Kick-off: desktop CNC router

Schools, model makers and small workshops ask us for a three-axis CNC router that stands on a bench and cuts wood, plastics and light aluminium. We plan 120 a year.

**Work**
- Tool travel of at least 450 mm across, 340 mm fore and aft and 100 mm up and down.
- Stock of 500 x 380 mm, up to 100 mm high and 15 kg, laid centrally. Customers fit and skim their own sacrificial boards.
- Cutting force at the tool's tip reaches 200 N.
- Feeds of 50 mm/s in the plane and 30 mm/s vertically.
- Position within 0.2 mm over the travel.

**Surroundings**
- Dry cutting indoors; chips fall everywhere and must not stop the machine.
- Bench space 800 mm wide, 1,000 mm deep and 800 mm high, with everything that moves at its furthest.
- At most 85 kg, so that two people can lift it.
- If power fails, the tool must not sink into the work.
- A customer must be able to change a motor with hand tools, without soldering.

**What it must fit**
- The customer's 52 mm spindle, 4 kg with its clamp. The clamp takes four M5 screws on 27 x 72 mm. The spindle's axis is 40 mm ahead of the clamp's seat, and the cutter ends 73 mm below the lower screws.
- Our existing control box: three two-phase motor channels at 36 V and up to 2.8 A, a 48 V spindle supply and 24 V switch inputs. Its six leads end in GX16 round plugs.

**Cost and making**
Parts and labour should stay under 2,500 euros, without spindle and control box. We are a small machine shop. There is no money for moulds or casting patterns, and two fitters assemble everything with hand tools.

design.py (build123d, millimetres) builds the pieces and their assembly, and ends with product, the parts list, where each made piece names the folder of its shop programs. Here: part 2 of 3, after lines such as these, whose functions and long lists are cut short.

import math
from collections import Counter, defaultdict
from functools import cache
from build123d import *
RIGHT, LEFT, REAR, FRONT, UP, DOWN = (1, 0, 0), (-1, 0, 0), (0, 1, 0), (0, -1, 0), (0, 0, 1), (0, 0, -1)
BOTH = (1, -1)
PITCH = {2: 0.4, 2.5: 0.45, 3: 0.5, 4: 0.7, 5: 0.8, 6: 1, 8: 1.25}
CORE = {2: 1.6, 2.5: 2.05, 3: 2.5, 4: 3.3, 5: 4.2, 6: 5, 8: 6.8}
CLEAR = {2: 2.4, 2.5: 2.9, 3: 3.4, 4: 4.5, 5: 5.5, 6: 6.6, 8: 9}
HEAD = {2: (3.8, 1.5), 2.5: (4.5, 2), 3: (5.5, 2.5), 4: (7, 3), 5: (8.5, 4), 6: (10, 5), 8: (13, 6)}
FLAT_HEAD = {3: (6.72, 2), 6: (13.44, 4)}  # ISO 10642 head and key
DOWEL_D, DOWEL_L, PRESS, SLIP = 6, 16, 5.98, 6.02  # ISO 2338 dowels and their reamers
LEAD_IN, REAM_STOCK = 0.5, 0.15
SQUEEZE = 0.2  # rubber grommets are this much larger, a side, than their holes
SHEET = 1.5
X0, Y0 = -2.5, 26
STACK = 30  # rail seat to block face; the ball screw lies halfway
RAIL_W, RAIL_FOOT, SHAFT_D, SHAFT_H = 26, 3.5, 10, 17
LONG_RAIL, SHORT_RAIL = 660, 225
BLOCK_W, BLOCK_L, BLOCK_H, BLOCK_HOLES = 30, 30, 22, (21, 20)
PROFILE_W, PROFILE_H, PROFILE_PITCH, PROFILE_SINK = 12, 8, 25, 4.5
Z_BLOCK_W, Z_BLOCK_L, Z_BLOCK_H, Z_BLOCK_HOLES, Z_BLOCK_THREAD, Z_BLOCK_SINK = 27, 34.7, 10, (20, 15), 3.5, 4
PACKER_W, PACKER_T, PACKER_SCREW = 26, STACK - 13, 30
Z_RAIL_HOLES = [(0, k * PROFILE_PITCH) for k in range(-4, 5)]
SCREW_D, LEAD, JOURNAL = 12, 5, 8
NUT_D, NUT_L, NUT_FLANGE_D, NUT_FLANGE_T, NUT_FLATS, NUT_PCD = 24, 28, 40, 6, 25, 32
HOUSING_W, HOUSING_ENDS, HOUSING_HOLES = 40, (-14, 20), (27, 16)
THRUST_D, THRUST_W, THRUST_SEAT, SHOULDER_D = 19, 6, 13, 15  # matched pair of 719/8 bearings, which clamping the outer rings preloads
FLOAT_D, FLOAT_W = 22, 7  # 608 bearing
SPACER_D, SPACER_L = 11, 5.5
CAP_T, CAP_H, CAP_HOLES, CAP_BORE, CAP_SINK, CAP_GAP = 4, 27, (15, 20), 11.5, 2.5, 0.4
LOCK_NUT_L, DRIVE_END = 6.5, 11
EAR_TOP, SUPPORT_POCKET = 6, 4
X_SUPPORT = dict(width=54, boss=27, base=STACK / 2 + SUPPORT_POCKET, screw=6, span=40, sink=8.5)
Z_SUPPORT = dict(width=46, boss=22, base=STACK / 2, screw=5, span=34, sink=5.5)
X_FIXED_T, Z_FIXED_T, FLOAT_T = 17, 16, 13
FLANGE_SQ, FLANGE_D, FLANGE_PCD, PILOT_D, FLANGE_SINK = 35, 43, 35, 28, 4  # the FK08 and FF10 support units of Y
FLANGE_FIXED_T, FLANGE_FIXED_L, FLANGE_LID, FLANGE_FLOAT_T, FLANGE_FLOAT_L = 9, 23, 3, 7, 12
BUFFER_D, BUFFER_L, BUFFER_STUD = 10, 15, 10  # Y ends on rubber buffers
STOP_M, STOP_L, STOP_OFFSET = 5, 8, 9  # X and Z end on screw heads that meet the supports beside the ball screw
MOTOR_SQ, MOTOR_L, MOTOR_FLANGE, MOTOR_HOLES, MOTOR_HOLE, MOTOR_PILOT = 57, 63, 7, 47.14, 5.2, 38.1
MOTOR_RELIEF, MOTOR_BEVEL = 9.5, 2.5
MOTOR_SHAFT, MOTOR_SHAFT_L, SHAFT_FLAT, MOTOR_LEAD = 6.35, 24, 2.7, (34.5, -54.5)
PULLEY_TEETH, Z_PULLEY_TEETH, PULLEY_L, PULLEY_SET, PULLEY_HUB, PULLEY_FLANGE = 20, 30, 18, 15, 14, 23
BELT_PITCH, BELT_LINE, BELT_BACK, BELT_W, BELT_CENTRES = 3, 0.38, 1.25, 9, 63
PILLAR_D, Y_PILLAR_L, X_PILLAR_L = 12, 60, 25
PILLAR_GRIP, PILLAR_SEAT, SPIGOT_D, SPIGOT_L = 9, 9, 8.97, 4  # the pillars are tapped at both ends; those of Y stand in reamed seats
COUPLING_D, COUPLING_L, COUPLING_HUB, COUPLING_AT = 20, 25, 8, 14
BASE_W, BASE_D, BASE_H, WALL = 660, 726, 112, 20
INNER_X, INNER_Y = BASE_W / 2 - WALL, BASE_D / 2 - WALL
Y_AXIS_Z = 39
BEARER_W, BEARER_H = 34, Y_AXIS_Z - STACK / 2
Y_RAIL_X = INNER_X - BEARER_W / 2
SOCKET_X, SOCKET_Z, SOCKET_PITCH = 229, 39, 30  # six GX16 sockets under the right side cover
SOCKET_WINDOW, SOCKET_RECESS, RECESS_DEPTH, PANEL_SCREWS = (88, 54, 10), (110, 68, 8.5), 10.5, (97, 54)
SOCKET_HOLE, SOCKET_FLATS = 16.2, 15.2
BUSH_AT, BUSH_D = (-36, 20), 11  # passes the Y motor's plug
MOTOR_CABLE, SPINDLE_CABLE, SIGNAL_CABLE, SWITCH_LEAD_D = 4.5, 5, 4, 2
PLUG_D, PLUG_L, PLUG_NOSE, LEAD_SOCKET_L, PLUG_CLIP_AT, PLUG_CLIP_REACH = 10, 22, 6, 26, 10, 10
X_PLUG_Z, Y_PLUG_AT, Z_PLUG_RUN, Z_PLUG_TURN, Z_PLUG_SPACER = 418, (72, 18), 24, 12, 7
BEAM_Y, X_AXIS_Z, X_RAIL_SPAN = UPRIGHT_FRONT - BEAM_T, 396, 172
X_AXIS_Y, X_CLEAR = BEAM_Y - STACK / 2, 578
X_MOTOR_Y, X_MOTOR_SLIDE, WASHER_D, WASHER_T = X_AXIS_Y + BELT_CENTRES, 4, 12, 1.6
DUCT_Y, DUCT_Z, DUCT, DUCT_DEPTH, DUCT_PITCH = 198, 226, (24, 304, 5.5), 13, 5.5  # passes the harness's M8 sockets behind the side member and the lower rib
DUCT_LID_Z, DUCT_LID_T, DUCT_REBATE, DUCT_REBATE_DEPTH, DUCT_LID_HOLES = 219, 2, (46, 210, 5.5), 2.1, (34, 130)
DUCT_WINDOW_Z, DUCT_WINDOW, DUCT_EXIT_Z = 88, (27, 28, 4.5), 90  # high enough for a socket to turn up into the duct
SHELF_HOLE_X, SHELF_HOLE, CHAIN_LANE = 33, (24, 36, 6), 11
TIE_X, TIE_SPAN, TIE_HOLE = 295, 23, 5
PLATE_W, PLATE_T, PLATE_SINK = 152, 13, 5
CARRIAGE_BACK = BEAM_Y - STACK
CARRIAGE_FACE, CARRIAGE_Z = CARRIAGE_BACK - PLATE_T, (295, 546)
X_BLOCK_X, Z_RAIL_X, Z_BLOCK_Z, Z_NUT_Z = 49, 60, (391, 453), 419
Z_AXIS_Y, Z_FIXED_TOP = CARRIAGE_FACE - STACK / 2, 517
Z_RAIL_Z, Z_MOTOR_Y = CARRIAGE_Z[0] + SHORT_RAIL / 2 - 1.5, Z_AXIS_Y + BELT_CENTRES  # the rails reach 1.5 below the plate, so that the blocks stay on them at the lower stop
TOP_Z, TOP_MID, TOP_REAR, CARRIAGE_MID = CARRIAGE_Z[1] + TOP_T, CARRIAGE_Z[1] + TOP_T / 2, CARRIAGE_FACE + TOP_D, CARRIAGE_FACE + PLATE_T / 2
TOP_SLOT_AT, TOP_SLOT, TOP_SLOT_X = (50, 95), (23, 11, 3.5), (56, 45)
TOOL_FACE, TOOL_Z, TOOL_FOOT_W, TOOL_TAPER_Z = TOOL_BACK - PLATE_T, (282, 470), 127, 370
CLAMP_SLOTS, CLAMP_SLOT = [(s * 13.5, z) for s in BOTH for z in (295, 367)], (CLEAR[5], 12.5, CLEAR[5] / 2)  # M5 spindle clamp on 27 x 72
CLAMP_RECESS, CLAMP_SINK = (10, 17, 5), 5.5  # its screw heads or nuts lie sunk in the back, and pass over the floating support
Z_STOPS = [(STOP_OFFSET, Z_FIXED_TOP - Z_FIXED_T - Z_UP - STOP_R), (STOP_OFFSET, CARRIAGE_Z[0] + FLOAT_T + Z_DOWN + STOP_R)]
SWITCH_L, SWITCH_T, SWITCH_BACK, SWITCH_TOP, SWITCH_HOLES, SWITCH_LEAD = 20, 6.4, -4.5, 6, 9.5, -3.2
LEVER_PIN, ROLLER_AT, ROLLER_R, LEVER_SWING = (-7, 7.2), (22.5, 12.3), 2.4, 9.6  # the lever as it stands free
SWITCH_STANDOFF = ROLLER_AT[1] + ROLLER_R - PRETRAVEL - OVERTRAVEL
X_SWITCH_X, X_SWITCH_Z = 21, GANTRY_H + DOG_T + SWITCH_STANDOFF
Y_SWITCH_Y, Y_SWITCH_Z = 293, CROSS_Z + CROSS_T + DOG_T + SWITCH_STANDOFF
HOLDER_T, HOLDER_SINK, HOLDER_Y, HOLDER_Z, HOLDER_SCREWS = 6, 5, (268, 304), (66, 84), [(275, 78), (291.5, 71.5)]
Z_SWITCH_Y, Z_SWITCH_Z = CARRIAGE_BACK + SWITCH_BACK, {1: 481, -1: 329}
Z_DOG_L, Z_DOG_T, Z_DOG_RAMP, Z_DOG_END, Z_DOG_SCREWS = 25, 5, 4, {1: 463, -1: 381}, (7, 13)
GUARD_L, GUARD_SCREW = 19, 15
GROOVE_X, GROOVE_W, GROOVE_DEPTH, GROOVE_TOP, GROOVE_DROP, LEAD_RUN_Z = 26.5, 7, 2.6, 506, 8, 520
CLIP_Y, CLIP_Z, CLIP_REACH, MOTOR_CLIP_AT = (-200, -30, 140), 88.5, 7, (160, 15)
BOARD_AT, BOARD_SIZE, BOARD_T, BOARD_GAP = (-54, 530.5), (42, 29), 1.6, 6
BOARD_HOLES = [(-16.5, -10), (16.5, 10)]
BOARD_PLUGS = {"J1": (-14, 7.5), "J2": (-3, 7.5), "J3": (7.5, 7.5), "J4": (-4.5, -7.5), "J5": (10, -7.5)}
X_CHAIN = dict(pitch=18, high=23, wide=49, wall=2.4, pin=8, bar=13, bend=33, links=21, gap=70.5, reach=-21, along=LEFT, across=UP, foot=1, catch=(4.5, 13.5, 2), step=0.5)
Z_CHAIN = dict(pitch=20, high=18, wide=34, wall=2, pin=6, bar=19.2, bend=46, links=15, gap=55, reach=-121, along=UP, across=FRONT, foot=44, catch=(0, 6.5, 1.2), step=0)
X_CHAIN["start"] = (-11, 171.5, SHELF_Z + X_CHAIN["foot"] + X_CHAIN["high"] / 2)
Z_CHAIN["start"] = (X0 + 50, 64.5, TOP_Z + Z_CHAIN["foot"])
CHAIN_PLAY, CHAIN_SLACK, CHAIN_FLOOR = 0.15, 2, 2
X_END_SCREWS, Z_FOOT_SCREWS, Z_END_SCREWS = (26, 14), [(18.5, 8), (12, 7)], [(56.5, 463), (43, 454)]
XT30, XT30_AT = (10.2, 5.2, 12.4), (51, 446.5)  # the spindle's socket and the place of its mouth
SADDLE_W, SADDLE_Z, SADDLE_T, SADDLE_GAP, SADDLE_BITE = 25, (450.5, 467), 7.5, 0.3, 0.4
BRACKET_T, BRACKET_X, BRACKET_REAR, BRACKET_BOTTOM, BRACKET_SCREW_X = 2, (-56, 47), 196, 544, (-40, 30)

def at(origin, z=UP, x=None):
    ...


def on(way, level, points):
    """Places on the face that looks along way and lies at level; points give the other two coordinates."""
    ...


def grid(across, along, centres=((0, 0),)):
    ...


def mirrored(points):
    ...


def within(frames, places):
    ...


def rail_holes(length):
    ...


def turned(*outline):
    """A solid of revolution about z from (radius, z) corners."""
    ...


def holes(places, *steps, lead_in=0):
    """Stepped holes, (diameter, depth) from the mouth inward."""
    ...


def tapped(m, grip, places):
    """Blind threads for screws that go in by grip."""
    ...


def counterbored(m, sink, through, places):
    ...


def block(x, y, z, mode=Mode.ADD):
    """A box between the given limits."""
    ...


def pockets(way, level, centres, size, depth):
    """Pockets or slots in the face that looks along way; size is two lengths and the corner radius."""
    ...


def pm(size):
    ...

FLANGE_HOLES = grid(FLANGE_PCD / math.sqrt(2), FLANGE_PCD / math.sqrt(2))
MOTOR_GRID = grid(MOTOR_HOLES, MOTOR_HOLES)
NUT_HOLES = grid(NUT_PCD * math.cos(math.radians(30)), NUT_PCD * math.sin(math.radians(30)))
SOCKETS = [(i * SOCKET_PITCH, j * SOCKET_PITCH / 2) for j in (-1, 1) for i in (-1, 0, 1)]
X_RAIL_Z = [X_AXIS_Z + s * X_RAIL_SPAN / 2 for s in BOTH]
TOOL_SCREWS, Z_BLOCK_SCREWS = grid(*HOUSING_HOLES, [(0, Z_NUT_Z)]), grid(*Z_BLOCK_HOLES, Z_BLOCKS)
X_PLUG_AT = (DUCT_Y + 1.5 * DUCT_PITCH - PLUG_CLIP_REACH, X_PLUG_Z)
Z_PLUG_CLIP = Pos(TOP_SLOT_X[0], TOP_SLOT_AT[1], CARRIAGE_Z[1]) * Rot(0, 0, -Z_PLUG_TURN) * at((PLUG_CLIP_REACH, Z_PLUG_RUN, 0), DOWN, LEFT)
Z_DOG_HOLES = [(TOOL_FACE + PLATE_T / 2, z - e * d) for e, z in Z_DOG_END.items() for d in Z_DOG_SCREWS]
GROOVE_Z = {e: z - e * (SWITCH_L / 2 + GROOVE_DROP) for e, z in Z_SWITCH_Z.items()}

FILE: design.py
def make_tool_plate():
    """y = 0 is the face that takes the spindle clamp."""
    with BuildPart() as part:
        with BuildSketch(Plane.XZ):
            half = [(TOOL_FOOT_W / 2, TOOL_Z[0]), (PLATE_W / 2, TOOL_TAPER_Z), (PLATE_W / 2, TOOL_Z[1])]
            Polygon(*half, *[(-x, z) for x, z in half[::-1]], align=None)
        extrude(amount=-PLATE_T)
        pockets(FRONT, 0, CLAMP_SLOTS, CLAMP_SLOT, PLATE_T)
        pockets(REAR, PLATE_T, CLAMP_SLOTS, CLAMP_RECESS, CLAMP_SINK)
        counterbored(4, PLATE_SINK, PLATE_T, on(FRONT, 0, TOOL_SCREWS))
        counterbored(3, Z_BLOCK_SINK, PLATE_T, on(FRONT, 0, Z_BLOCK_SCREWS))
        tapped(3, 16 - SADDLE_T - CHAIN_FLOOR - 0.5, on(FRONT, 0, Z_END_SCREWS))
        tapped(STOP_M, STOP_L, on(REAR, PLATE_T, Z_STOPS))
        tapped(3, 10 - Z_DOG_T, on(RIGHT, PLATE_W / 2, [(y - TOOL_FACE, z) for y, z in Z_DOG_HOLES]))
    return part.part


def make_z_dog():
    """Reaches back from the tool plate's edge to a Z switch; z = 0 is the end that meets the roller."""
    reach = Z_SWITCH_Y - SWITCH_STANDOFF - TOOL_FACE
    with BuildPart() as part:
        with BuildSketch(Plane.YZ):
            Polygon((0, -Z_DOG_L), (reach, -Z_DOG_L), (reach, -Z_DOG_RAMP), (reach - Z_DOG_RAMP, 0), (0, 0), align=None)
        extrude(amount=Z_DOG_T / 2, both=True)
        holes(on(RIGHT, Z_DOG_T / 2, [(PLATE_T / 2, -d) for d in Z_DOG_SCREWS]), (CLEAR[3], Z_DOG_T))
    return part.part


def make_lead_guard():
    """Hides the bend of a Z switch's lead; drawn in the switch's own place."""
    start = -SWITCH_L / 2
    with BuildPart() as part:
        block((start, start - GUARD_L), (SWITCH_BACK, SWITCH_TOP), pm(SWITCH_T))
        block((start, start - GUARD_SCREW + 3), (SWITCH_BACK, SWITCH_BACK + GROOVE_DEPTH), pm(SWITCH_T), Mode.SUBTRACT)
        holes(on(UP, SWITCH_T / 2, [(start - GUARD_SCREW, 0)]), (CLEAR[2], SWITCH_T))
    return part.part


def make_socket_saddle():
    """The two screws of the Z chain's end draw it down on the spindle's socket and on the cable behind it; y = 0 is the end's floor"""
    (x, mouth), (wide, thick, long), middle = XT30_AT, XT30, Z_CHAIN["start"][0] - X0
    with BuildPart() as part:
        block((middle - SADDLE_W / 2, middle + SADDLE_W / 2), (-SADDLE_T, -SADDLE_GAP), SADDLE_Z)
        block((x - wide / 2 - 0.2, x + wide / 2 + 0.2), (-thick, 0), (mouth, mouth + long), Mode.SUBTRACT)
        with BuildSketch(Plane.XY.offset(mouth)):
            with Locations((x, 0)):
                SlotOverall(2 * (SPINDLE_CABLE - SADDLE_BITE), SPINDLE_CABLE, rotation=90)
        extrude(amount=SADDLE_Z[1] - mouth, mode=Mode.SUBTRACT)
        holes(on(FRONT, -SADDLE_T, Z_END_SCREWS), (CLEAR[3], SADDLE_T))
    return part.part


def make_switch_board():
    """Puts each pair of carriage switches in series and shows the loop with a lamp"""
    with BuildPart() as part:
        with BuildSketch():
            Rectangle(*BOARD_SIZE)
            with Locations(*BOARD_HOLES):
                Circle(1.6, mode=Mode.SUBTRACT)
        extrude(amount=BOARD_T)
    return part.part


# ---------------------------------------------------------------- screw drives: z runs along the screw, y away from the rail seat

def make_nut_housing():
    with BuildPart() as part:
        block(pm(HOUSING_W), (1 - STACK / 2, STACK / 2), HOUSING_ENDS)
        holes(on(UP, HOUSING_ENDS[1], [(0, 0)]), (NUT_D, HOUSING_ENDS[1] - HOUSING_ENDS[0]), lead_in=LEAD_IN)
        tapped(3, 5.2, on(UP, HOUSING_ENDS[1], NUT_HOLES))
        tapped(4, 6.2, on(REAR, STACK / 2, grid(*HOUSING_HOLES)))
    return part.part


def support_features(thick, width, boss, base, screw, span, sink):
    with BuildSketch() as section:
        with Locations((0, -base)):
            Rectangle(width, base + EAR_TOP, align=(Align.CENTER, Align.MIN))
        Rectangle(boss, CAP_H)
    extrude(section.sketch, amount=-thick)
    counterbored(screw, sink, base + EAR_TOP, on(REAR, EAR_TOP, mirrored([(span / 2, -thick / 2)])))


def thrust_seat(thick):
    """Seat of the bearing pair, and the threads of the cap that clamps it."""
    holes([Location()], (THRUST_D, THRUST_SEAT), (SHOULDER_D, thick), lead_in=LEAD_IN)
    tapped(2.5, 5 - CAP_T + CAP_SINK, on(UP, 0, grid(*CAP_HOLES)))


def make_x_fixed_support():
    with BuildPart() as part:
        support_features(X_FIXED_T, **X_SUPPORT)
        thrust_seat(X_FIXED_T)
    return part.part


def make_z_fixed_support():
    with BuildPart() as part:
        support_features(Z_FIXED_T, **Z_SUPPORT)
        thrust_seat(Z_FIXED_T)
    return part.part


def make_floating_support():
    """The bearing slides in its bore as the screw warms."""
    with BuildPart() as part:
        support_features(FLOAT_T, **X_SUPPORT)
        holes([Location()], (FLOAT_D, FLOAT_T), lead_in=LEAD_IN)
    return part.part


CAP_SPIGOT_D, CAP_REACH = THRUST_D - 0.2, THRUST_SEAT - 2 * THRUST_W
CAP_SPIGOT_L = CAP_REACH + CAP_GAP


def cap_features(width):
    """The cap stands off its housing, so that the spigot clamps the outer rings whatever their width; the bore is a gap seal round the spacer."""
    block(pm(width), pm(CAP_H), (CAP_GAP, CAP_T))
    with Locations((0, 0, CAP_GAP)):
        Cylinder(CAP_SPIGOT_D / 2, CAP_SPIGOT_L, align=(Align.CENTER, Align.CENTER, Align.MAX))
    holes(on(DOWN, -CAP_REACH, [(0, 0)]), (SHOULDER_D, CAP_SPIGOT_L), (CAP_BORE, CAP_REACH + CAP_T))
    counterbored(2.5, CAP_SINK, CAP_T, on(UP, CAP_T, grid(*CAP_HOLES)))


def make_bearing_cap():
    with BuildPart() as part:
        cap_features(X_SUPPORT["boss"])
    return part.part


def make_z_bearing_cap():
    with BuildPart() as part:
        cap_features(Z_SUPPORT["boss"])
    return part.part


SPACER_BORE = JOURNAL + 0.05


def tube(outside, bore, length):
    with BuildPart() as part:
        with BuildSketch():
            Circle(outside / 2)
            Circle(bore / 2, mode=Mode.SUBTRACT)
        extrude(amount=length)
    return part.part


def make_bearing_spacer():
    return tube(SPACER_D, SPACER_BORE, SPACER_L)


def make_y_pillar():
    """z = 0 is the shoulder that stands on the rear plate."""
    r = SPIGOT_D / 2
    with BuildPart() as part:
        add(turned((0, Y_PILLAR_L), (PILLAR_D / 2, Y_PILLAR_L), (PILLAR_D / 2, 0), (r, 0), (r, LEAD_IN - SPIGOT_L), (r - LEAD_IN, -SPIGOT_L), (0, -SPIGOT_L)))
        tapped(5, PILLAR_GRIP, [at((0, 0, Y_PILLAR_L)), at((0, 0, -SPIGOT_L), DOWN)])
    return part.part


def make_x_pillar():
    """Screwed to the motor first, so that motor and pillars go in and slide as one."""
    with BuildPart() as part:
        add(tube(PILLAR_D, CORE[4], X_PILLAR_L))
        tapped(4, PILLAR_GRIP, [at((0, 0, X_PILLAR_L)), at((0, 0, 0), DOWN)])
    return part.part


# ---------------------------------------------------------------- bought parts

def socket_in(key, top, depth):
    with BuildSketch(Plane.XY.offset(top)) as hexagon:
        RegularPolygon(key / 2, 6, major_radius=False)
    extrude(hexagon.sketch, amount=-depth, mode=Mode.SUBTRACT)


def shank(m, length):
    return (m / 2, 0.1 * m - length), (0.4 * m, -length), (0, -length)


@cache
def make_cap_screw(m, length):
    r, key = HEAD[m][0] / 2, HEAD[m][1]
    with BuildPart() as part:
        add(turned((0, m), (0.9 * r, m), (r, 0.9 * m), (r, 0), (m / 2, 0), *shank(m, length)))
        socket_in(key, m, 0.55 * m)
    return part.part


@cache
def make_button_screw(m, length):
    r, high = 0.95 * m, 0.55 * m
    with BuildPart() as part:
        add(turned((0, high), (0.45 * r, high), (0.8 * r, 0.6 * high), (r, 0.15 * high), (r, 0), (m / 2, 0), *shank(m, length)))
        socket_in({3: 2, 4: 2.5}[m], high, 0.7 * high)
    return part.part


def make_countersunk_screw(m, length):
    head, key = FLAT_HEAD[m]
    with BuildPart() as part:
        add(turned((0, 0), (head / 2, 0), (m / 2, (m - head) / 2), *shank(m, length)))
        socket_in(key, 0, 0.4 * m)
    return part.part


@cache
def make_set_screw(m, length):
    with BuildPart() as part:
        add(turned((0, 0), (m / 2, 0), *shank(m, length)))
        socket_in(m / 2, 0, 1.5)
    return part.part


@cache
def make_nut(m, flats, high):
    with BuildPart() as part:
        with BuildSketch():
            RegularPolygon(flats / 2, 6, major_radius=False)
            Circle(m / 2, mode=Mode.SUBTRACT)
        extrude(amount=high)
    return part.part


def make_locking_nut(m, flats, high, collar_d, collar):
    """A hexagon on a round collar: a serrated flange on z = 0 if the collar is the wider, else a nylon ring on top."""
    flange = collar_d > flats
    with BuildPart() as part:
        with Locations((0, 0, collar * flange)):
            add(make_nut(m, flats, high - collar))
        with Locations((0, 0, 0 if flange else high - collar)):
            add(tube(collar_d, m, collar))
    return part.part


def make_dowel():
    r = DOWEL_D / 2
    return turned((0, 0), (r - 0.6, 0), (r, 0.6), (r, DOWEL_L - 0.6), (r - 0.6, DOWEL_L), (0, DOWEL_L))


def make_bearing_rings(shoulder, outside, width):
    j, r, m = JOURNAL / 2, shoulder / 2, width / 2
    return (turned((j, 0), (r, 0), (r, m - 1.2), (r - 0.6, m - 1.2), (r - 0.6, m + 1.2), (r, m + 1.2), (r, width), (j, width)),
            turned((r + 0.3, 0), (outside / 2 - 0.3, 0), (outside / 2, 0.3), (outside / 2, width - 0.3), (outside / 2 - 0.3, width), (r + 0.3, width),
                   (r + 0.3, m + 1.15), (r - 0.55, m + 1.15), (r - 0.55, m - 1.15), (r + 0.3, m - 1.15)))


CLIP_T, CLIP_GROOVE = 0.7, 6


@cache
def make_e_clip():
    with BuildPart() as part:
        with BuildSketch():
            Circle(6)
            Circle(CLIP_GROOVE / 2, mode=Mode.SUBTRACT)
            Rectangle(7, 5.3, align=(Align.MIN, Align.CENTER), mode=Mode.SUBTRACT)
        extrude(amount=CLIP_T)
    return part.part


@cache
def make_rail_support(length):
    with BuildPart() as part:
        with BuildSketch():
            half = [(RAIL_W / 2, 0), (RAIL_W / 2, RAIL_FOOT), (5.5, RAIL_FOOT), (2.3, SHAFT_H - 3.5)]
            Polygon(*half, *[(-x, y) for x, y in half[::-1]], align=None)
            with Locations((0, SHAFT_H)):
                Circle(SHAFT_D / 2, mode=Mode.SUBTRACT)
        extrude(amount=length / 2, both=True)
        holes(on(REAR, RAIL_FOOT, rail_holes(length)), (CLEAR[3], RAIL_FOOT))
    return part.part


@cache
def make_rail_shaft(length):
    with BuildPart() as part:
        with Locations((0, SHAFT_H, 0)):
            Cylinder(SHAFT_D / 2, length)
        chamfer(part.edges().filter_by(GeomType.CIRCLE), LEAD_IN)
    return part.part


@cache
def make_guide_block():
    """y = 0 is the rail's seat; the rings in its ends are the bushing's seals."""
    with BuildPart() as part:
        block(pm(BLOCK_W), (STACK - BLOCK_H, STACK), pm(BLOCK_L))
        for end in BOTH:
            holes(on((0, 0, end), end * BLOCK_L / 2, [(0, SHAFT_H)]), (17, 0.6), (SHAFT_D + 0.06, BLOCK_L))
        with BuildSketch():
            Polygon((-6.5, STACK - BLOCK_H), (6.5, STACK - BLOCK_H), (2, SHAFT_H - 1), (-2, SHAFT_H - 1), align=None)
        extrude(amount=BLOCK_L, both=True, mode=Mode.SUBTRACT)
        holes(on(REAR, STACK, grid(*BLOCK_HOLES)), (4, 8))
    return part.part


def profile_outline(gap=0):
    """Corners of the Z rail's section, on its packer; with a gap, those of its block's channel."""
    r, seat = PROFILE_W / 2 + gap, PACKER_T
    half = [(r, seat), (r, seat + 4), (r - 0.8, seat + 4.8), (r - 0.8, seat + 5.6), (r, seat + 6.4), (r, seat + PROFILE_H + gap)]
    return half + [(-x, y) for x, y in half[::-1]]


def make_z_rail():
    """y = 0 is the packer's seat."""
    with BuildPart() as part:
        with BuildSketch():
            Polygon(*profile_outline(), align=None)
        extrude(amount=SHORT_RAIL / 2, both=True)
        holes(on(REAR, PACKER_T + PROFILE_H, Z_RAIL_HOLES), (6, PROFILE_SINK), (3.5, PROFILE_H))
    return part.part


def make_z_block():
    """y = 0 is the packer's seat; the balls are left out."""
    with BuildPart() as part:
        block(pm(Z_BLOCK_W), (STACK - Z_BLOCK_H, STACK), pm(Z_BLOCK_L))
        with BuildSketch():
            Polygon(*profile_outline(0.04), align=None)
        extrude(amount=Z_BLOCK_L, both=True, mode=Mode.SUBTRACT)
        holes(on(REAR, STACK, grid(*Z_BLOCK_HOLES)), (3, Z_BLOCK_THREAD))
    return part.part


THRUST_SHOULDER = -THRUST_SEAT - SPACER_L


def flange_features(thick, length):
    """z = 0 is the outer face."""
    r = PILOT_D / 2 - 0.02
    add(turned((0, 0), (FLANGE_D / 2, 0), (FLANGE_D / 2, -thick), (r, -thick), (r, LEAD_IN - length), (r - LEAD_IN, -length), (0, -length)))
    Box(FLANGE_SQ, FLANGE_SQ, 2 * length + 2, mode=Mode.INTERSECT)
    counterbored(3, FLANGE_SINK, thick, on(UP, 0, FLANGE_HOLES))


def make_fixed_flange():
    """Housing, lid and outer rings of the FK08 unit."""
    with BuildPart() as part:
        flange_features(FLANGE_FIXED_T, FLANGE_FIXED_L)
        holes([Location()], (CAP_BORE, FLANGE_LID + CAP_REACH - 0.05), (THRUST_D, FLANGE_LID + THRUST_SEAT + 0.05), (SHOULDER_D, FLANGE_FIXED_L))
        with BuildSketch(Plane.XY.offset(-FLANGE_LID)):
            Circle(FLANGE_D)
            Rectangle(FLANGE_SQ - 1, FLANGE_SQ - 1, mode=Mode.SUBTRACT)
        extrude(amount=-0.5, mode=Mode.SUBTRACT)
    return part.part


def make_flange_race():
    j, r, ridge, top = JOURNAL / 2, SPACER_D / 2, THRUST_D / 2 - 0.03, SPACER_L - CAP_REACH
    return turned((j, top), (r, top), (r, -CAP_REACH), (ridge, -CAP_REACH), (ridge, -THRUST_SEAT), (r, -THRUST_SEAT), (r, THRUST_SHOULDER), (j, THRUST_SHOULDER))


def make_floating_flange():
    """Housing of the FF10 unit."""
    with BuildPart() as part:
        flange_features(FLANGE_FLOAT_T, FLANGE_FLOAT_L)
        holes([Location()], (FLOAT_D, FLANGE_FLOAT_L), lead_in=LEAD_IN)
    return part.part


@cache
def ball_groove():
    r = SCREW_D / 2 + 0.3
    with BuildPart() as part:
        with BuildSketch(Plane.XZ):
            with Locations((r, 0)):
                Circle(1.4)
        sweep(path=Helix(LEAD, LEAD, r), is_frenet=True)
    return part.part


def make_ball_screw(shoulder, drive_l):
    """Rolled screw with machined ends: shoulder is the station of the floating bearing, drive_l the length that takes pulley or coupling."""
    r, j, d, tail = SCREW_D / 2, JOURNAL / 2, MOTOR_SHAFT / 2, shoulder - FLOAT_W
    end = DRIVE_END + drive_l
    with BuildPart() as part:
        add(turned((0, end), (d - 0.3, end), (d, end - 0.3), (d, DRIVE_END), (j, DRIVE_END), (j, THRUST_SHOULDER), (r, THRUST_SHOULDER), (r, shoulder), (j, shoulder),
                   (j, tail), (CLIP_GROOVE / 2, tail), (CLIP_GROOVE / 2, tail - CLIP_T - 0.05), (j, tail - CLIP_T - 0.05), (j, tail - 2), (j - LEAD_IN, tail - 2.5), (0, tail - 2.5)))
        block((SHAFT_FLAT, d), pm(MOTOR_SHAFT), (DRIVE_END + 2, end), Mode.SUBTRACT)
        with Locations(*[(0, 0, shoulder + 2 + k * LEAD) for k in range(int((THRUST_SHOULDER - shoulder - 4) // LEAD))]):
            add(ball_groove(), mode=Mode.SUBTRACT)
    return part.part


@cache
def make_ball_nut():
    seat = HOUSING_ENDS[1]
    top = seat + NUT_FLANGE_T
    with BuildPart() as part:
        r = NUT_D / 2 - 0.02
        add(turned((0, top), (NUT_FLANGE_D / 2, top), (NUT_FLANGE_D / 2, seat), (r, seat), (r, top - NUT_L + LEAD_IN), (r - LEAD_IN, top - NUT_L), (0, top - NUT_L)))
        Box(NUT_FLANGE_D + 2, NUT_FLATS, 4 * NUT_L, mode=Mode.INTERSECT)
        holes(on(UP, top, [(0, 0)]), (17, 0.5), (SCREW_D + 0.1, NUT_L))
        holes(on(UP, top, NUT_HOLES), (6, 3.2), (CLEAR[3], NUT_FLANGE_T))
    return part.part


@cache
def make_lock_nut():
    """Its set screw bears on the thread through a brass pad, which is left out"""
    with BuildPart() as part:
        with BuildSketch():
            Rectangle(14, 14)
            Circle(9, mode=Mode.INTERSECT)
            Circle(JOURNAL / 2, mode=Mode.SUBTRACT)
        extrude(amount=LOCK_NUT_L)
        holes(on(RIGHT, 7, [(0, LOCK_NUT_L / 2)]), (3, 5))
    return part.part


@cache
def make_motor():
    """The flange lies on z = 0, the lead leaves along +x."""
    with BuildPart() as part:
        with BuildSketch() as square:
            Rectangle(MOTOR_SQ, MOTOR_SQ)
            chamfer(square.vertices(), 1.5)
        extrude(amount=-MOTOR_FLANGE)
        with BuildSketch(Plane.XY.offset(-MOTOR_FLANGE)) as stator:
            Rectangle(MOTOR_SQ, MOTOR_SQ)
            with GridLocations(MOTOR_SQ, MOTOR_SQ, 2, 2):
                RectangleRounded(2 * MOTOR_RELIEF, 2 * MOTOR_RELIEF, 4, mode=Mode.SUBTRACT)
            chamfer([v for v in stator.vertices() if max(abs(v.X), abs(v.Y)) > MOTOR_SQ / 2 - 0.1], MOTOR_BEVEL)
        extrude(amount=MOTOR_FLANGE - MOTOR_L)
        Cylinder(MOTOR_PILOT / 2, 1.6, align=(Align.CENTER, Align.CENTER, Align.MIN))
        holes(on(UP, 0, MOTOR_GRID), (MOTOR_HOLE, MOTOR_FLANGE))
        holes(on(UP, 1.6, [(0, 0)]), (MOTOR_SHAFT + 0.06, 14), (30.4, 50), (MOTOR_SHAFT + 0.06, 60))
        with Locations(at((MOTOR_LEAD[0], 0, MOTOR_LEAD[1]), RIGHT)):
            Cylinder(2.6, 7, align=(Align.CENTER, Align.CENTER, Align.MAX))
    return part.part


@cache
def make_rotor():
    r = MOTOR_SHAFT / 2
    with BuildPart() as part:
        add(turned((0, MOTOR_SHAFT_L), (r - 0.3, MOTOR_SHAFT_L), (r, MOTOR_SHAFT_L - 0.3), (r, -12.6), (15, -12.6), (15, -48.2), (r, -48.2), (r, -58), (0, -58)))
        block((SHAFT_FLAT, r), pm(MOTOR_SHAFT), (4, MOTOR_SHAFT_L), Mode.SUBTRACT)
    return part.part


def pulley_radius(teeth):
    return teeth * BELT_PITCH / (2 * math.pi) - BELT_LINE


@cache
def make_pulley(teeth, flanged):
    """The motor's pulley guides the belt between its flanges; the screw's has none, so that the belt slides on to it."""
    r, face, hub = pulley_radius(teeth), BELT_W + 2, PULLEY_HUB / 2
    with BuildPart() as part:
        with BuildSketch():
            Circle(r)
            with PolarLocations(r - 0.3, teeth):
                Circle(0.95, mode=Mode.SUBTRACT)
        extrude(amount=face + 1)
        Cylinder(hub, PULLEY_L, align=(Align.CENTER, Align.CENTER, Align.MIN))
        if flanged:
            with Locations((0, 0, 0.5), (0, 0, face + 0.5)):
                Cylinder(PULLEY_FLANGE / 2, 1)
        holes(on(UP, PULLEY_L, [(0, 0)]), (MOTOR_SHAFT, PULLEY_L))
        holes(on(RIGHT, hub, [(0, PULLEY_SET)]), (3, 6))
    return part.part


def make_belt(teeth):
    """From the screw's pulley of so many teeth to the motor's; drawn by its back, without teeth"""
    screw, motor = pulley_radius(teeth), pulley_radius(PULLEY_TEETH)
    lean = math.asin((screw - motor) / BELT_CENTRES)
    with BuildPart() as part:
        with BuildSketch():
            for out, mode in ((BELT_BACK, Mode.ADD), (0.02, Mode.SUBTRACT)):
                (a, b), (c, d) = [((r + out) * math.cos(lean), y - (r + out) * math.sin(lean)) for r, y in ((screw, 0), (motor, -BELT_CENTRES))]
                with BuildLine():
                    ThreePointArc((a, b), (0, screw + out), (-a, b))
                    Line((-a, b), (-c, d))
                    ThreePointArc((-c, d), (0, -BELT_CENTRES - motor - out), (c, d))
                    Line((c, d), (a, b))
                make_face(mode=mode)
        extrude(amount=BELT_W)
    return part.part


def coupling_jaws(turn):
    with BuildSketch(Plane.XY.offset(COUPLING_HUB)) as jaws:
        with PolarLocations(0, 2, turn):
            Polygon((0, 0), (COUPLING_D, -8), (COUPLING_D, 8), align=None)
        Circle(COUPLING_D / 2, mode=Mode.INTERSECT)
        Circle(5, mode=Mode.SUBTRACT)
    return jaws.sketch


@cache
def make_coupling_hub():
    with BuildPart() as part:
        add(tube(COUPLING_D, MOTOR_SHAFT, COUPLING_HUB))
        extrude(coupling_jaws(45), amount=COUPLING_L - 2 * COUPLING_HUB - 1, dir=UP)
        holes(on(RIGHT, COUPLING_D / 2, [(0, COUPLING_HUB / 2)]), (3, 9))
    return part.part


def make_coupling_spider():
    with BuildPart() as part:
        with Locations((0, 0, COUPLING_HUB)):
            add(tube(COUPLING_D, 7, COUPLING_L - 2 * COUPLING_HUB))
        for turn in (45, -45):
            extrude(coupling_jaws(turn), amount=COUPLING_L, dir=UP, mode=Mode.SUBTRACT)
    return part.part


def make_buffer():
    r = BUFFER_D / 2
    return turned((0, BUFFER_L), (r - 1, BUFFER_L), (r, BUFFER_L - 1), (r, 0), (2, 0), *shank(4, BUFFER_STUD))


@cache
def make_switch():
    """The lever lies along +x on the +y side; the lead leaves along -x."""
    with BuildPart() as part:
        block(pm(SWITCH_L), (SWITCH_BACK, SWITCH_TOP), pm(SWITCH_T))
        for s in BOTH:
            block((LEVER_PIN[0] - 1.5, LEVER_PIN[0] + 1.5), (SWITCH_TOP, LEVER_PIN[1] + 1.2), (s * 1.8, s * SWITCH_T / 2))
        with Locations(LEVER_PIN):
            Cylinder(0.5, SWITCH_T)
        holes(on(UP, SWITCH_T / 2, mirrored([(SWITCH_HOLES / 2, 0)])), (CLEAR[2], SWITCH_T))
    return part.part


@cache
def make_switch_lever():
    with BuildPart() as part:
        with BuildSketch():
            (x0, y0), (x1, y1) = (LEVER_PIN[0], LEVER_PIN[1] + 0.5), (ROLLER_AT[0], ROLLER_AT[1] - ROLLER_R + 0.1)
            Polygon((x0, y0), (x1, y1), (x1, y1 + 0.3), (x0, y0 + 0.3), align=None)
            with Locations(ROLLER_AT):
                Circle(ROLLER_R)
            with Locations(LEVER_PIN):
                Circle(1)
                Circle(0.55, mode=Mode.SUBTRACT)
        extrude(amount=1.6, both=True)
    return part.part


SOCKET_REAR = -13


def make_socket(pins):
    """GX16: keyed nose outside the panel, solder cups behind it."""
    with BuildPart() as part:
        add(turned((0, 2), (6.3, 2), (6.3, 9), (7.9, 9), (7.9, 2), (9.5, 2), (9.5, 0), (8, 0), (8, -8), (5, -8), (5, SOCKET_REAR), (0, SOCKET_REAR)))
        for s in BOTH:
            block((s * (SOCKET_FLATS / 2 - 0.1), s * 9), pm(20), (-8, 0), Mode.SUBTRACT)
        block(pm(1.6), (5.3, 7), (2, 9))
        with Locations((0, 0, 5)):
            with PolarLocations(3.5, pins, 90 + 180 / pins):
                Cylinder(0.8, 6)
    return part.part


@cache
def make_lead_plug():
    """M8 plug with its four pins; z = 0 is where the lead enters."""
    r, tip = PLUG_D / 2, PLUG_L + PLUG_NOSE
    with BuildPart() as part:
        add(turned((0, 0), (3.2, 0), (r, 6), (r, PLUG_L), (4, PLUG_L), (4, tip - 0.5), (3.5, tip), (2.8, tip), (2.8, PLUG_L), (0, PLUG_L)))
        with Locations((0, 0, PLUG_L + 2)):
            with PolarLocations(1.7, 4, 0, 280):
                Cylinder(0.5, 4)
    return part.part


@cache
def make_lead_socket():
    """M8 socket, drawn in its plug's place; its contacts are left out"""
    r, floor, tail = PLUG_D / 2, PLUG_L + PLUG_NOSE + 1, PLUG_L + LEAD_SOCKET_L
    return turned((0, floor), (4, floor), (4, PLUG_L), (r, PLUG_L), (r, tail - 6), (3.2, tail), (0, tail))


def make_spindle_socket():
    """XT30 cable socket; its mouth is z = 0."""
    with BuildPart() as part:
        block(pm(XT30[0]), pm(XT30[1]), (0, XT30[2]))
        holes(on(DOWN, 0, mirrored([(2.5, 0)])), (2, 6))
    return part.part


def make_cable_bush():
    r, bore = BUSH_D / 2 + SQUEEZE, MOTOR_CABLE / 2
    return turned((bore, 1.5), (r + 1.5, 1.5), (r + 1.5, 0), (r, 0), (r, -WALL), (bore, -WALL))


def make_grommet(hole, thick, ways):
    """A split rubber plug that its hole squeezes on to the cables; ways are (x, y, diameter)"""
    with BuildPart() as part:
        with BuildSketch():
            RectangleRounded(hole[0] + 2 * SQUEEZE, hole[1] + 2 * SQUEEZE, hole[2] + SQUEEZE)
            for x, y, d in ways:
                with Locations((x, y)):
                    Circle(d / 2, mode=Mode.SUBTRACT)
        extrude(amount=thick)
    return part.part


def clip_height(d):
    return d / 2 + 0.9

def make_cable_clip(d, reach=CLIP_REACH):
    r = clip_height(d)
    with BuildPart() as part:
        block((-3.5, reach), pm(7), (0, SHEET))
        with Locations(at((reach, 0, r), REAR)):
            Cylinder(r, 7)
            Cylinder(d / 2, 7, mode=Mode.SUBTRACT)
        holes(on(UP, SHEET, [(0, 0)]), (CLEAR[3], SHEET))
    return part.part


def make_cable_tie():
    """Round the tray and its cables; y = 0 is the tray's underside."""
    high = SHEET + SPINDLE_CABLE + 0.1
    with BuildPart() as part:
        with BuildSketch():
            with Locations((0, high / 2)):
                RectangleRounded(TIE_SPAN + 2, high + 2, 1.5)
                Rectangle(TIE_SPAN, high, mode=Mode.SUBTRACT)
        extrude(amount=1.8, both=True)
        block(pm(5), (-4, -1), pm(6))
    return part.part


# ---------------------------------------------------------------- drag chains: x runs from a link's eye to its pin, +y is the outside of the bend

def chain_cheeks(chain, outline, eye, pin):
    """Both side plates over outline: an outer leaf with its eye at x = eye, an inner leaf with its pin at x = pin; a chain end has only one of them."""
    r, t, half = chain["high"] / 2 - 1.2, chain["wall"], chain["wide"] / 2
    for s in BOTH:
        for inset, thick, own, others in ((0, t, eye, [pin]), (t, CHAIN_PLAY, None, [eye, pin]), (t + CHAIN_PLAY, t, pin, [eye])):
            with BuildSketch(Plane.XY.offset(s * (half - inset))) as leaf:
                Polygon(*outline, align=None)
                if own is not None:
                    with Locations((own, 0)):
                        Circle(r)
                for x in others:
                    if x is not None:
                        with Locations((x, 0)):
                            Circle(r + 0.2, mode=Mode.SUBTRACT)
            extrude(leaf.sketch, amount=thick, dir=(0, 0, -s))
        if eye is not None:
            holes(on((0, 0, s), s * half, [(eye, 0)]), (chain["pin"] + 0.2, t))
        if pin is not None:
            with Locations(at((pin, 0, s * half), (0, 0, s))):
                Cylinder(chain["pin"] / 2, t + CHAIN_PLAY, align=(Align.CENTER, Align.CENTER, Align.MAX))


def chain_sizes(chain):
    """Half the height, what the bend's stop takes off the inner edge, and the clear width."""
    h = chain["high"] / 2
    return h, h * math.tan(math.radians(chain["bend"] / 2)), chain["wide"] - 4 * chain["wall"] - 2 * CHAIN_PLAY


def make_chain_link(chain):
    p, (h, stop, clear) = chain["pitch"], chain_sizes(chain)
    with BuildPart() as part:
        chain_cheeks(chain, [(0, 0), (stop, -h), (p - stop, -h), (p, 0), (p - 0.25, h), (0.25, h)], 0, p)
        block(((p - chain["bar"]) / 2, (p + chain["bar"]) / 2), (h - 1.6, h), pm(clear))
        block((p / 2 - 3, p / 2 + 3), (-h, 1.6 - h), pm(clear))
        *catch, slot = chain["catch"]
        for s in BOTH:
            block(catch, (h - 1.6, h), (s * clear / 2, s * (clear / 2 - slot)), Mode.SUBTRACT)
            if chain["step"]:
                with BuildSketch(Plane.XY.offset(s * chain["wide"] / 2)):
                    Polygon((0, 0), (0, h), (-h, h), (-h, -h), (-stop, -h), align=None)
                extrude(amount=chain["step"], dir=(0, 0, -s), mode=Mode.SUBTRACT)
    return part.part


def make_x_chain_foot():
    (h, stop, _), length, foot = chain_sizes(X_CHAIN), X_END_SCREWS[0] + 5.5, X_CHAIN["foot"]
    with BuildPart() as part:
        chain_cheeks(X_CHAIN, [(0, 0), (-0.25, h), (-length, h), (-length, 0), (-12, -h), (-stop, -h)], None, 0)
        block((-length, -12), (h - CHAIN_FLOOR, h + foot), pm(X_CHAIN["wide"]))
        holes(on(FRONT, h - CHAIN_FLOOR, [(-X_END_SCREWS[0], s * X_END_SCREWS[1]) for s in BOTH]), (CLEAR[3], CHAIN_FLOOR + foot))
    return part.part


def make_x_chain_end():
    (h, stop, _), length = chain_sizes(X_CHAIN), X_END_SCREWS[0] + 7
    with BuildPart() as part:
        chain_cheeks(X_CHAIN, [(0, 0), (stop, -h), (12, -h), (length, 0), (length, h), (0.25, h)], 0, None)
        block((12, length), (h - CHAIN_FLOOR, h + 0.5), pm(X_CHAIN["wide"]))
        holes(on(REAR, h + 0.5, [(X_END_SCREWS[0], s * X_END_SCREWS[1]) for s in BOTH]), (CLEAR[3], CHAIN_FLOOR + 0.5))
    return part.part


def make_z_chain_foot():
    (h, stop, _), high, toe = chain_sizes(Z_CHAIN), Z_CHAIN["foot"], Z_FOOT_SCREWS[0][0] + 6
    with BuildPart() as part:
        chain_cheeks(Z_CHAIN, [(0, 0), (-0.25, h), (-15, h), (8 - high, toe), (-high, toe), (-high, -h), (-stop, -h)], None, 0)
        block((-high, CHAIN_FLOOR - high), (h, toe), pm(Z_CHAIN["wide"]))
        holes(on(RIGHT, CHAIN_FLOOR - high, [(y, s * x) for y, x in Z_FOOT_SCREWS for s in BOTH]), (CLEAR[3], CHAIN_FLOOR))
    return part.part


Z_END_Z = Z_CHAIN["start"][2] + Z_CHAIN["reach"]
Z_END_FLOOR = TOOL_FACE - CHAIN_FLOOR - 0.5


def make_z_chain_end():
    (h, stop, _), length = chain_sizes(Z_CHAIN), 25.5
    with BuildPart() as part:
        chain_cheeks(Z_CHAIN, [(0, 0), (stop, -h), (length, -h), (length, -2), (10, h), (0.25, h)], 0, None)
        block((h, length), (-h - 0.5, CHAIN_FLOOR - h), pm(Z_CHAIN["wide"]))
        holes(on(REAR, CHAIN_FLOOR - h, [(Z_END_Z - z, Z_CHAIN["start"][0] - X0 - x) for x, z in Z_END_SCREWS]), (CLEAR[3], CHAIN_FLOOR + 0.5))
    return part.part


def chain_bends(chain, shift=0):
    """The angle at each pin when the moving end has gone by shift along the first run: straight, an even half turn, straight."""
    n, p, start, step = chain["links"], chain["pitch"], chain["links"] / 3, chain["bend"]
    for _ in range(80):
        bends = [step * max(0, min(k + 0.5, start + 180 / step) - max(k - 0.5, start)) for k in range(n)]
        headings = [math.radians(sum(bends[:k + 1])) for k in range(n)]
        start += (chain["reach"] + shift - p * sum(map(math.cos, headings))) / (2 * p)
        step *= p * sum(map(math.sin, headings)) / chain["gap"]
    return bends


def chain_places(chain):
    """The fixed end, each link, and the moving end."""
    along, across = Vector(chain["along"]), Vector(chain["across"])
    places = [at(chain["start"], across.cross(along), along)]
    for k, bend in enumerate([*chain_bends(chain), 0]):
        places.append(places[-1] * Pos(chain["pitch"] * (k > 0), 0, 0) * Rot(0, 0, -bend))
    return places


# ---------------------------------------------------------------- how it goes together

BODIES, STEPS, COPIES, JOINS = defaultdict(list, frame=[]), [[]], Counter(), []


def fit(name, shape, places, body="frame", way=None, travel=60, together=False, **how):
    """Copies of a piece, noted on their body and in the order of assembly. They come from way, or else along their own z."""
    places, steps = places if isinstance(places, list) else [places], {}
    for k, place in enumerate(places):
        COPIES[name] += 1
        copy = f"{name}-{COPIES[name]}"
        BODIES[body if isinstance(body, str) else body[k]].append(copy)
        if together:
            STEPS[-1][-1]["put"].append(copy)
            continue
        source = tuple(round(v, 4) + 0 for v in Vector(way or Plane(place).z_dir))
        steps.setdefault(copy if how else source, {"put": [], **(how or {"from": source, "travel": travel})})["put"].append(copy)
    STEPS[-1] += steps.values()
    return [place * shape for place in places]


def screws(m, length, places, body="frame"):
    return fit(f"Cap screw M{m}x{length}", make_cap_screw(m, length), places, body, travel=length + 25)


def buttons(m, length, places, body="frame"):
    return fit(f"Button screw M{m}x{length}", make_button_screw(m, length), places, body, travel=length + 25)


def dowels(host, places, body="frame"):
    """Dowels that are pressed halfway into host at places."""
    JOINS.extend([f"Dowel-{COPIES['Dowel'] + k + 1}", host, "press"] for k in range(len(places)))
    return fit("Dowel", make_dowel(), within(places, [Pos(0, 0, -DOWEL_L / 2)]), body, travel=25)


def set_screws(length, seat, places, body):
    """M3 set screws whose tips bear on a shaft, seat from its axis along x."""
    return fit(f"Set screw M3x{length}", make_set_screw(3, length), within(places, [at((seat + length, 0, 0), RIGHT)]), body, travel=14)


def build_aside():
    STEPS.append([])
    return []


def bring_in(group, way, travel=120):
    steps = STEPS.pop()
    STEPS[-1] += [{"group": group, "steps": steps}, {"put": [f"@{group}"], "from": way, "travel": travel}]
    return []


def up(frame, z):
    return frame * Pos(0, 0, z)


def flipped(frame, z):
    return up(frame, z) * Rot(180, 0, 0)


CARRIAGE, TABLE = Pos(X0, 0, 0), Pos(0, Y0, 0)
X_AXIS = at((X_CLEAR / 2 + X_FIXED_T, X_AXIS_Y, X_AXIS_Z), RIGHT, UP)
Y_AXIS = at((0, BASE_D / 2 + FLANGE_FIXED_T - FLANGE_LID, Y_AXIS_Z), REAR, LEFT)
Z_AXIS = at((X0, Z_AXIS_Y, Z_FIXED_TOP), UP, LEFT)
X_NUT, Y_NUT, Z_NUT = at((X0, X_AXIS_Y, X_AXIS_Z), RIGHT, UP), at((0, Y0, Y_AXIS_Z), REAR, LEFT), at((X0, Z_AXIS_Y, Z_NUT_Z), UP, LEFT)
X_FLOAT, Y_FLOAT, Z_FLOAT = -X_FIXED_T - X_CLEAR, FLANGE_FLOAT_L - FLANGE_FLOAT_T - BASE_D - FLANGE_FIXED_T + FLANGE_LID, CARRIAGE_Z[0] + FLOAT_T - Z_FIXED_TOP
X_TAIL, Y_TAIL, Z_TAIL = X_FLOAT - (FLOAT_T - FLOAT_W) / 2, Y_FLOAT - (FLANGE_FLOAT_L - FLOAT_W) / 2, Z_FLOAT - (FLOAT_T - FLOAT_W) / 2
Y_REAR_FLANGE, Y_FRONT_FLANGE = up(Y_AXIS, FLANGE_LID), flipped(Y_AXIS, Y_FLOAT - FLANGE_FLOAT_L)
X_MOTOR = at((BASE_W / 2 - X_PILLAR_L, X_MOTOR_Y, X_AXIS_Z), RIGHT, REAR)
Y_MOTOR = at((0, BASE_D / 2 + Y_PILLAR_L, Y_AXIS_Z), FRONT, LEFT)
Z_MOTOR = at((X0, Z_MOTOR_Y, TOP_Z), DOWN, RIGHT)
X_MOTOR_PULLEY, Z_MOTOR_PULLEY = flipped(X_MOTOR, MOTOR_SHAFT_L), flipped(Z_MOTOR, TOP_Z - Z_FIXED_TOP - DRIVE_END)
COUPLING_HUBS = [up(Y_AXIS, COUPLING_AT), flipped(Y_AXIS, COUPLING_AT + COUPLING_L)]
X_RAILS = [at((0, BEAM_Y, z), RIGHT, UP) for z in X_RAIL_Z]
Y_RAILS = [at((s * Y_RAIL_X, 0, BEARER_H), REAR, LEFT) for s in BOTH]
Z_RAILS = [at((X0 + s * Z_RAIL_X, CARRIAGE_FACE, Z_RAIL_Z), UP, LEFT) for s in BOTH]
HANDS = [Location(), Rot(0, 0, 180)]
PANEL = at((SOCKET_X, BASE_D / 2 - RECESS_DEPTH, SOCKET_Z), REAR, RIGHT)
DUCT_LID = at((BASE_W / 2 + DUCT_REBATE_DEPTH, DUCT_Y, DUCT_LID_Z), LEFT, REAR)
BOARD = at((X0 + BOARD_AT[0], CARRIAGE_BACK + BOARD_GAP, BOARD_AT[1]), REAR, LEFT)
X_SWITCH = {e: at((X0 + e * X_SWITCH_X, CARRIAGE_BACK + SWITCH_T / 2, X_SWITCH_Z), (0, e, 0), (e, 0, 0)) for e in BOTH}
Y_SWITCH = {e: at((INNER_X - HOLDER_T - SWITCH_T / 2, e * Y_SWITCH_Y, Y_SWITCH_Z), (e, 0, 0), (0, -e, 0)) for e in BOTH}
Z_SWITCH = {e: at((X0 + PLATE_W / 2 + SWITCH_T / 2, Z_SWITCH_Y, z), (e, 0, 0), (0, 0, e)) for e, z in Z_SWITCH_Z.items()}
SWITCHES = {f"{axis}{'+' if e > 0 else '-'} lever": (body, places[e]) for axis, body, places in (("Y", "frame", Y_SWITCH), ("X", "carriage", X_SWITCH), ("Z", "carriage", Z_SWITCH)) for e in BOTH}
X_LINKS, Z_LINKS = chain_places(X_CHAIN), chain_places(Z_CHAIN)
X_LINK_BODIES, Z_LINK_BODIES = [[f"{axis} link {k + 1}" for k in range(chain["links"])] for axis, chain in (("X", X_CHAIN), ("Z", Z_CHAIN))]
SPINDLE_SOCKET = at((X0 + XT30_AT[0], Z_END_FLOOR - XT30[1] / 2, XT30_AT[1]), UP, LEFT)
PLUG_CLIPS = {"Y": at((Y_PLUG_AT[0], INNER_Y, Y_PLUG_AT[1]), FRONT, DOWN), "X": at((BASE_W / 2, *X_PLUG_AT), LEFT, REAR), "Z": up(CARRIAGE * Z_PLUG_CLIP, Z_PLUG_SPACER)}
PLUGS = {axis: clip * at((PLUG_CLIP_REACH, -PLUG_CLIP_AT, clip_height(PLUG_D)), REAR) for axis, clip in PLUG_CLIPS.items()}


def carried(way, level, points):
    return within([CARRIAGE], on(way, level, points))


def plug_in_clip(axis, body="frame"):
    """A motor's plug is put into its clip aside; clip_on_plug then brings both to the clip's screw."""
    JOINS.append([f"Plug clip-{COPIES['Plug clip'] + 1}", f"Lead plug-{COPIES['Lead plug'] + 1}", "clamp"])
    return build_aside() + fit("Lead plug", make_lead_plug(), PLUGS[axis], body)


def clip_on_plug(axis, body="frame"):
    clip = PLUG_CLIPS[axis]
    return fit("Plug clip", make_cable_clip(PLUG_D, PLUG_CLIP_REACH), clip, body, -Plane(PLUGS[axis]).z_dir, 30) + bring_in(f"{axis} plug", list(Plane(clip).z_dir), 40)


def cable(d, *stretches, finish="black rubber"):
    return {"d": d, "finish": finish, "through": [point for stretch in stretches for point in stretch]}


def run(body, radius, *corners, shift=0):
    """A cable's way from corner to corner, with each corner rounded to radius."""
    corners, points = [Vector(c) + Vector(shift, 0, 0) for c in corners], []
    ways = [(b - a).normalized() for a, b in zip(corners, corners[1:])]
    for corner, before, after in zip(corners[1:], ways, ways[1:]):
        cut = radius * math.tan(math.radians(before.get_angle(after)) / 2)
        points += [(corner - before * cut, before), (corner + after * cut, after)]
    return [[body, list(p), list(w)] for p, w in [(corners[0], ways[0]), *points, (corners[-1], ways[-1])]]


def through_chain(chain, bodies, places, lane, way):
    """A cable's way along the links, lane off their middle; way is 1 from the fixed end, -1 toward it."""
    return [[body, list((place * Pos(chain["pitch"] / 2, 0, lane)).position), list(Plane(place).x_dir * way)] for body, place in zip(bodies, places[1:])][::way]


def spot(place, *point):
    return (place * Pos(*point)).position


def into_socket(k):
    return spot(PANEL, *SOCKETS[k - 1], SHEET + SOCKET_REAR)


DUCT_LANES = [((1.5 - lane) * DUCT_PITCH, d) for lane, d in enumerate((MOTOR_CABLE, MOTOR_CABLE, SPINDLE_CABLE, SIGNAL_CABLE))]


def down_the_duct(lane, k):
    """Corners from the gantry's box down the right upright, under the side cover and to socket k."""
    y, x, low, end = DUCT_Y + DUCT_LANES[lane][0], BASE_W / 2 + 5.3, DUCT_EXIT_Z, into_socket(k)
    inboard = end.X + (12 if end.Z < SOCKET_Z else 0)
    return [(x, y, DUCT_Z + DUCT[1] / 2 - 10), (x, y, low), (inboard, y, low), (inboard, 292, low), (end.X, 292, end.Z), end]


def from_x_chain(radius, offset, lane, k):
    """Through the X chain, the shelf and the duct."""
    (x, y, z), duct = X_CHAIN["start"], down_the_duct(lane, k)
    y -= offset
    return [*through_chain(X_CHAIN, X_LINK_BODIES, X_LINKS, offset, -1),
            *run("frame", radius, (x + 9, y, z), (SHELF_HOLE_X, y, z), (SHELF_HOLE_X, y, 425), (SHELF_HOLE_X + 25, duct[0][1], duct[0][2]), *duct)]


def board_plug(name):
    return spot(BOARD, *BOARD_PLUGS[name], BOARD_T + 1) - Vector(X0, 0, 0)


def switch_lead(place):
    return spot(place, -SWITCH_L / 2, SWITCH_LEAD, 0)


def to_board(name, y, *corners):
    """A switch lead on the carriage that ends in the board's plug, coming in from y."""
    plug = board_plug(name)
    return cable(SWITCH_LEAD_D, run("carriage", 7, *corners, (plug.X, y, plug.Z), plug, shift=X0), finish="grey rubber")


def z_switch_lead(e, name, y):
    start, x = switch_lead(Z_SWITCH[e]) - Vector(X0, 0, 0), GROOVE_X + e * 1.1
    return to_board(name, y, start, (start.X, start.Y, GROOVE_Z[e]), (x, start.Y, GROOVE_Z[e]), (x, start.Y, GROOVE_TOP - GROOVE_W), (x, y, LEAD_RUN_Z), (-20, y, LEAD_RUN_Z))


def x_switch_lead(e, name, y):
    start = switch_lead(X_SWITCH[e]) - Vector(X0, 0, 0)
    return to_board(name, y, start, (e * 2.5, start.Y, start.Z), (e * 2.5, y, start.Z), (-20, y, start.Z))


def mated(axis, beyond):
    """A point on the line of a motor's plug, so far behind the plug (under 0) or the socket (0 and over)."""
    return spot(PLUGS[axis], 0, 0, beyond + (PLUG_L + LEAD_SOCKET_L) * (beyond >= 0))


def motor_leads():
    x_lead, y_lead, z_lead = [spot(m, MOTOR_LEAD[0], 0, MOTOR_LEAD[1]) for m in (X_MOTOR, Y_MOTOR, Z_MOTOR)]
    (bush_x, bush_z), (x_plug, y_plug, z_plug), over = BUSH_AT, [PLUGS[axis].position for axis in "XYZ"], mated("X", -16)
    slot_x, slot_y = X0 + TOP_SLOT_X[0], TOP_SLOT_AT[1]
    return [
        cable(MOTOR_CABLE, run("frame", 14, y_lead, y_lead + Vector(-14.5, 0, 0), y_lead + Vector(-14.5, -20, -4), (bush_x, 430, bush_z), (bush_x, 318, bush_z), (15, 318, y_plug.Z), mated("Y", -12), y_plug)),
        cable(MOTOR_CABLE, run("frame", 14, x_lead, (x_lead.X, over.Y, x_lead.Z), (x_lead.X, over.Y, over.Z), over, x_plug)),
        cable(MOTOR_CABLE, run("carriage", 3 * MOTOR_CABLE, z_lead, (slot_x, z_lead.Y, z_lead.Z), (slot_x, slot_y, 570), (slot_x, slot_y, z_plug.Z), z_plug))]


def routed_cables():
    chain_y, mouth, top = X_CHAIN["start"][1], BRACKET_X[1] - 15, X_CHAIN["start"][2] + X_CHAIN["gap"]
    slot_y, plug, x_duct = TOP_SLOT_AT[1], board_plug("J5"), down_the_duct(0, 6)
    front, rear, end = switch_lead(Y_SWITCH[-1]), switch_lead(Y_SWITCH[1]), into_socket(4)
    wall, high, tail = INNER_X - clip_height(SWITCH_LEAD_D), CLIP_Z + CLIP_REACH, spot(SPINDLE_SOCKET, 0, (SPINDLE_CABLE - SADDLE_BITE - XT30[1]) / 2, XT30[2])
    y_end, along_rear = into_socket(5), (INNER_Y - clip_height(MOTOR_CABLE), MOTOR_CLIP_AT[1] - CLIP_REACH)
    spindle_x, motor_y, signal_y = TOP_SLOT_X[1], chain_y + CHAIN_LANE, chain_y - CHAIN_LANE
    return [
        *motor_leads(),
        cable(MOTOR_CABLE, run("frame", 14, mated("Y", 0), mated("Y", 8), (140, *along_rear), (182, *along_rear), (182, 298, 8), (y_end.X, 298, y_end.Z), y_end)),
        cable(MOTOR_CABLE, run("frame", 16, mated("X", 0), mated("X", 8), (*x_duct[0][:2], 345), *x_duct[1:])),
        cable(MOTOR_CABLE, run("carriage", 14, mated("Z", 0), mated("Z", 6), (X0 + 76, motor_y, top), (X0 + mouth, motor_y, top)), from_x_chain(16, -CHAIN_LANE, 1, 3)),
        cable(SPINDLE_CABLE, run("head", 18, tail, (tail.X, tail.Y, SADDLE_Z[1])),
              through_chain(Z_CHAIN, Z_LINK_BODIES, Z_LINKS, 0, -1),
              run("carriage", 17, (50, Z_CHAIN["start"][1], 596), (50, Z_CHAIN["start"][1], 578), (spindle_x, slot_y, 562), (spindle_x, slot_y, 517), (61, 153, 515), (64, chain_y, top), (mouth, chain_y, top), shift=X0),
              from_x_chain(18, 0, 2, 2)),
        cable(SIGNAL_CABLE, run("carriage", 14, plug, (plug.X, 131, plug.Z), (10, 131, plug.Z), (10, signal_y, 519), (54, signal_y, 519), (54, signal_y, top), (mouth, signal_y, top), shift=X0),
              from_x_chain(14, CHAIN_LANE, 3, 1), finish="grey rubber"),
        cable(SWITCH_LEAD_D, run("frame", 7, front, front + Vector(0, -12, 0), (wall, front.Y - 12, high), (wall, 250, high), (273, 290, 98), (273, 314, 98), (273, 314, 12), (220, 314, 12),
                                 (end.X - 2, 314, end.Z), end - Vector(2, 0, 0)), finish="grey rubber"),
        cable(SWITCH_LEAD_D, run("frame", 8, rear, (rear.X, 319, rear.Z), (273, 319, rear.Z), (273, 319, 12), (222, 319, 12), (end.X + 2, 319, end.Z), end + Vector(2, 0, 0)), finish="grey rubber"),
        x_switch_lead(1, "J1", 104), x_switch_lead(-1, "J2", 101), z_switch_lead(1, "J3", 107), z_switch_lead(-1, "J4", 98)]


def cutting_show():
    path, show = [(0, 0, 0), (-150, -130, 25), (-150, -130, -70), (150, -130, -70), (150, 20, -70), (60, 110, -70), (-150, 110, -70), (-150, -130, -70), (-150, -130, 25), (0, 0, 0)], []
    for a, b in zip(path, path[1:]):
        n = max(1, math.ceil(max(abs(b[0] - a[0]), abs(b[2] - a[2])) / 15))
        for k in range(1, n + 1):
            x, y, z = [u + (v - u) * k / n for u, v in zip(a, b)]
            move = {"X": x, "Y": y, "Z": z}
            for chain, bodies, shift in ((X_CHAIN, X_LINK_BODIES, -x), (Z_CHAIN, Z_LINK_BODIES, z)):
                move |= {body: round(now - drawn, 3) for body, now, drawn in list(zip(bodies, chain_bends(chain, shift), chain_bends(chain)))[1:-1]}
            show.append({"move": move, "seconds": round(math.dist(a, b) / n / 220, 3), "steady": True})
    return show


def chain_joints(chain, bodies, places, root):
    return [{"name": body, "type": "hinge", "on": before, "moves": body, "at": list(place.position), "axis": list(-Plane(place).z_dir), "range": [-CHAIN_SLACK - bend, chain["bend"] - bend], "limp": True}
            for body, before, place, bend in zip(bodies, [root, *bodies], places[1:], chain_bends(chain))]


def spin(name, parent, place):
    return {"name": name, "type": "hinge", "on": parent, "moves": name, "at": list(place.position), "axis": list(Plane(place).z_dir)}


def made(folder, material="aluminium 6061-T6", finish="#e9ebef anodised aluminium"):
    return {"folder": folder, "material": material, "finish": finish}


def bought(name, material, finish, grams, threads=()):
    return {"bought": name, "material": material, "finish": finish, "grams": grams, **({"threads": list(threads)} if threads else {})}


def thread(male, d, start, end, pitch=None):
    return {"male": male, "d": d, "pitch": pitch or PITCH[d], "from": start, "to": end}


if __name__ == "__main__":
    thrust_inner, thrust_outer = make_bearing_rings(11.5, THRUST_D, THRUST_W)
    float_inner, float_outer = make_bearing_rings(12.5, FLOAT_D, FLOAT_W)
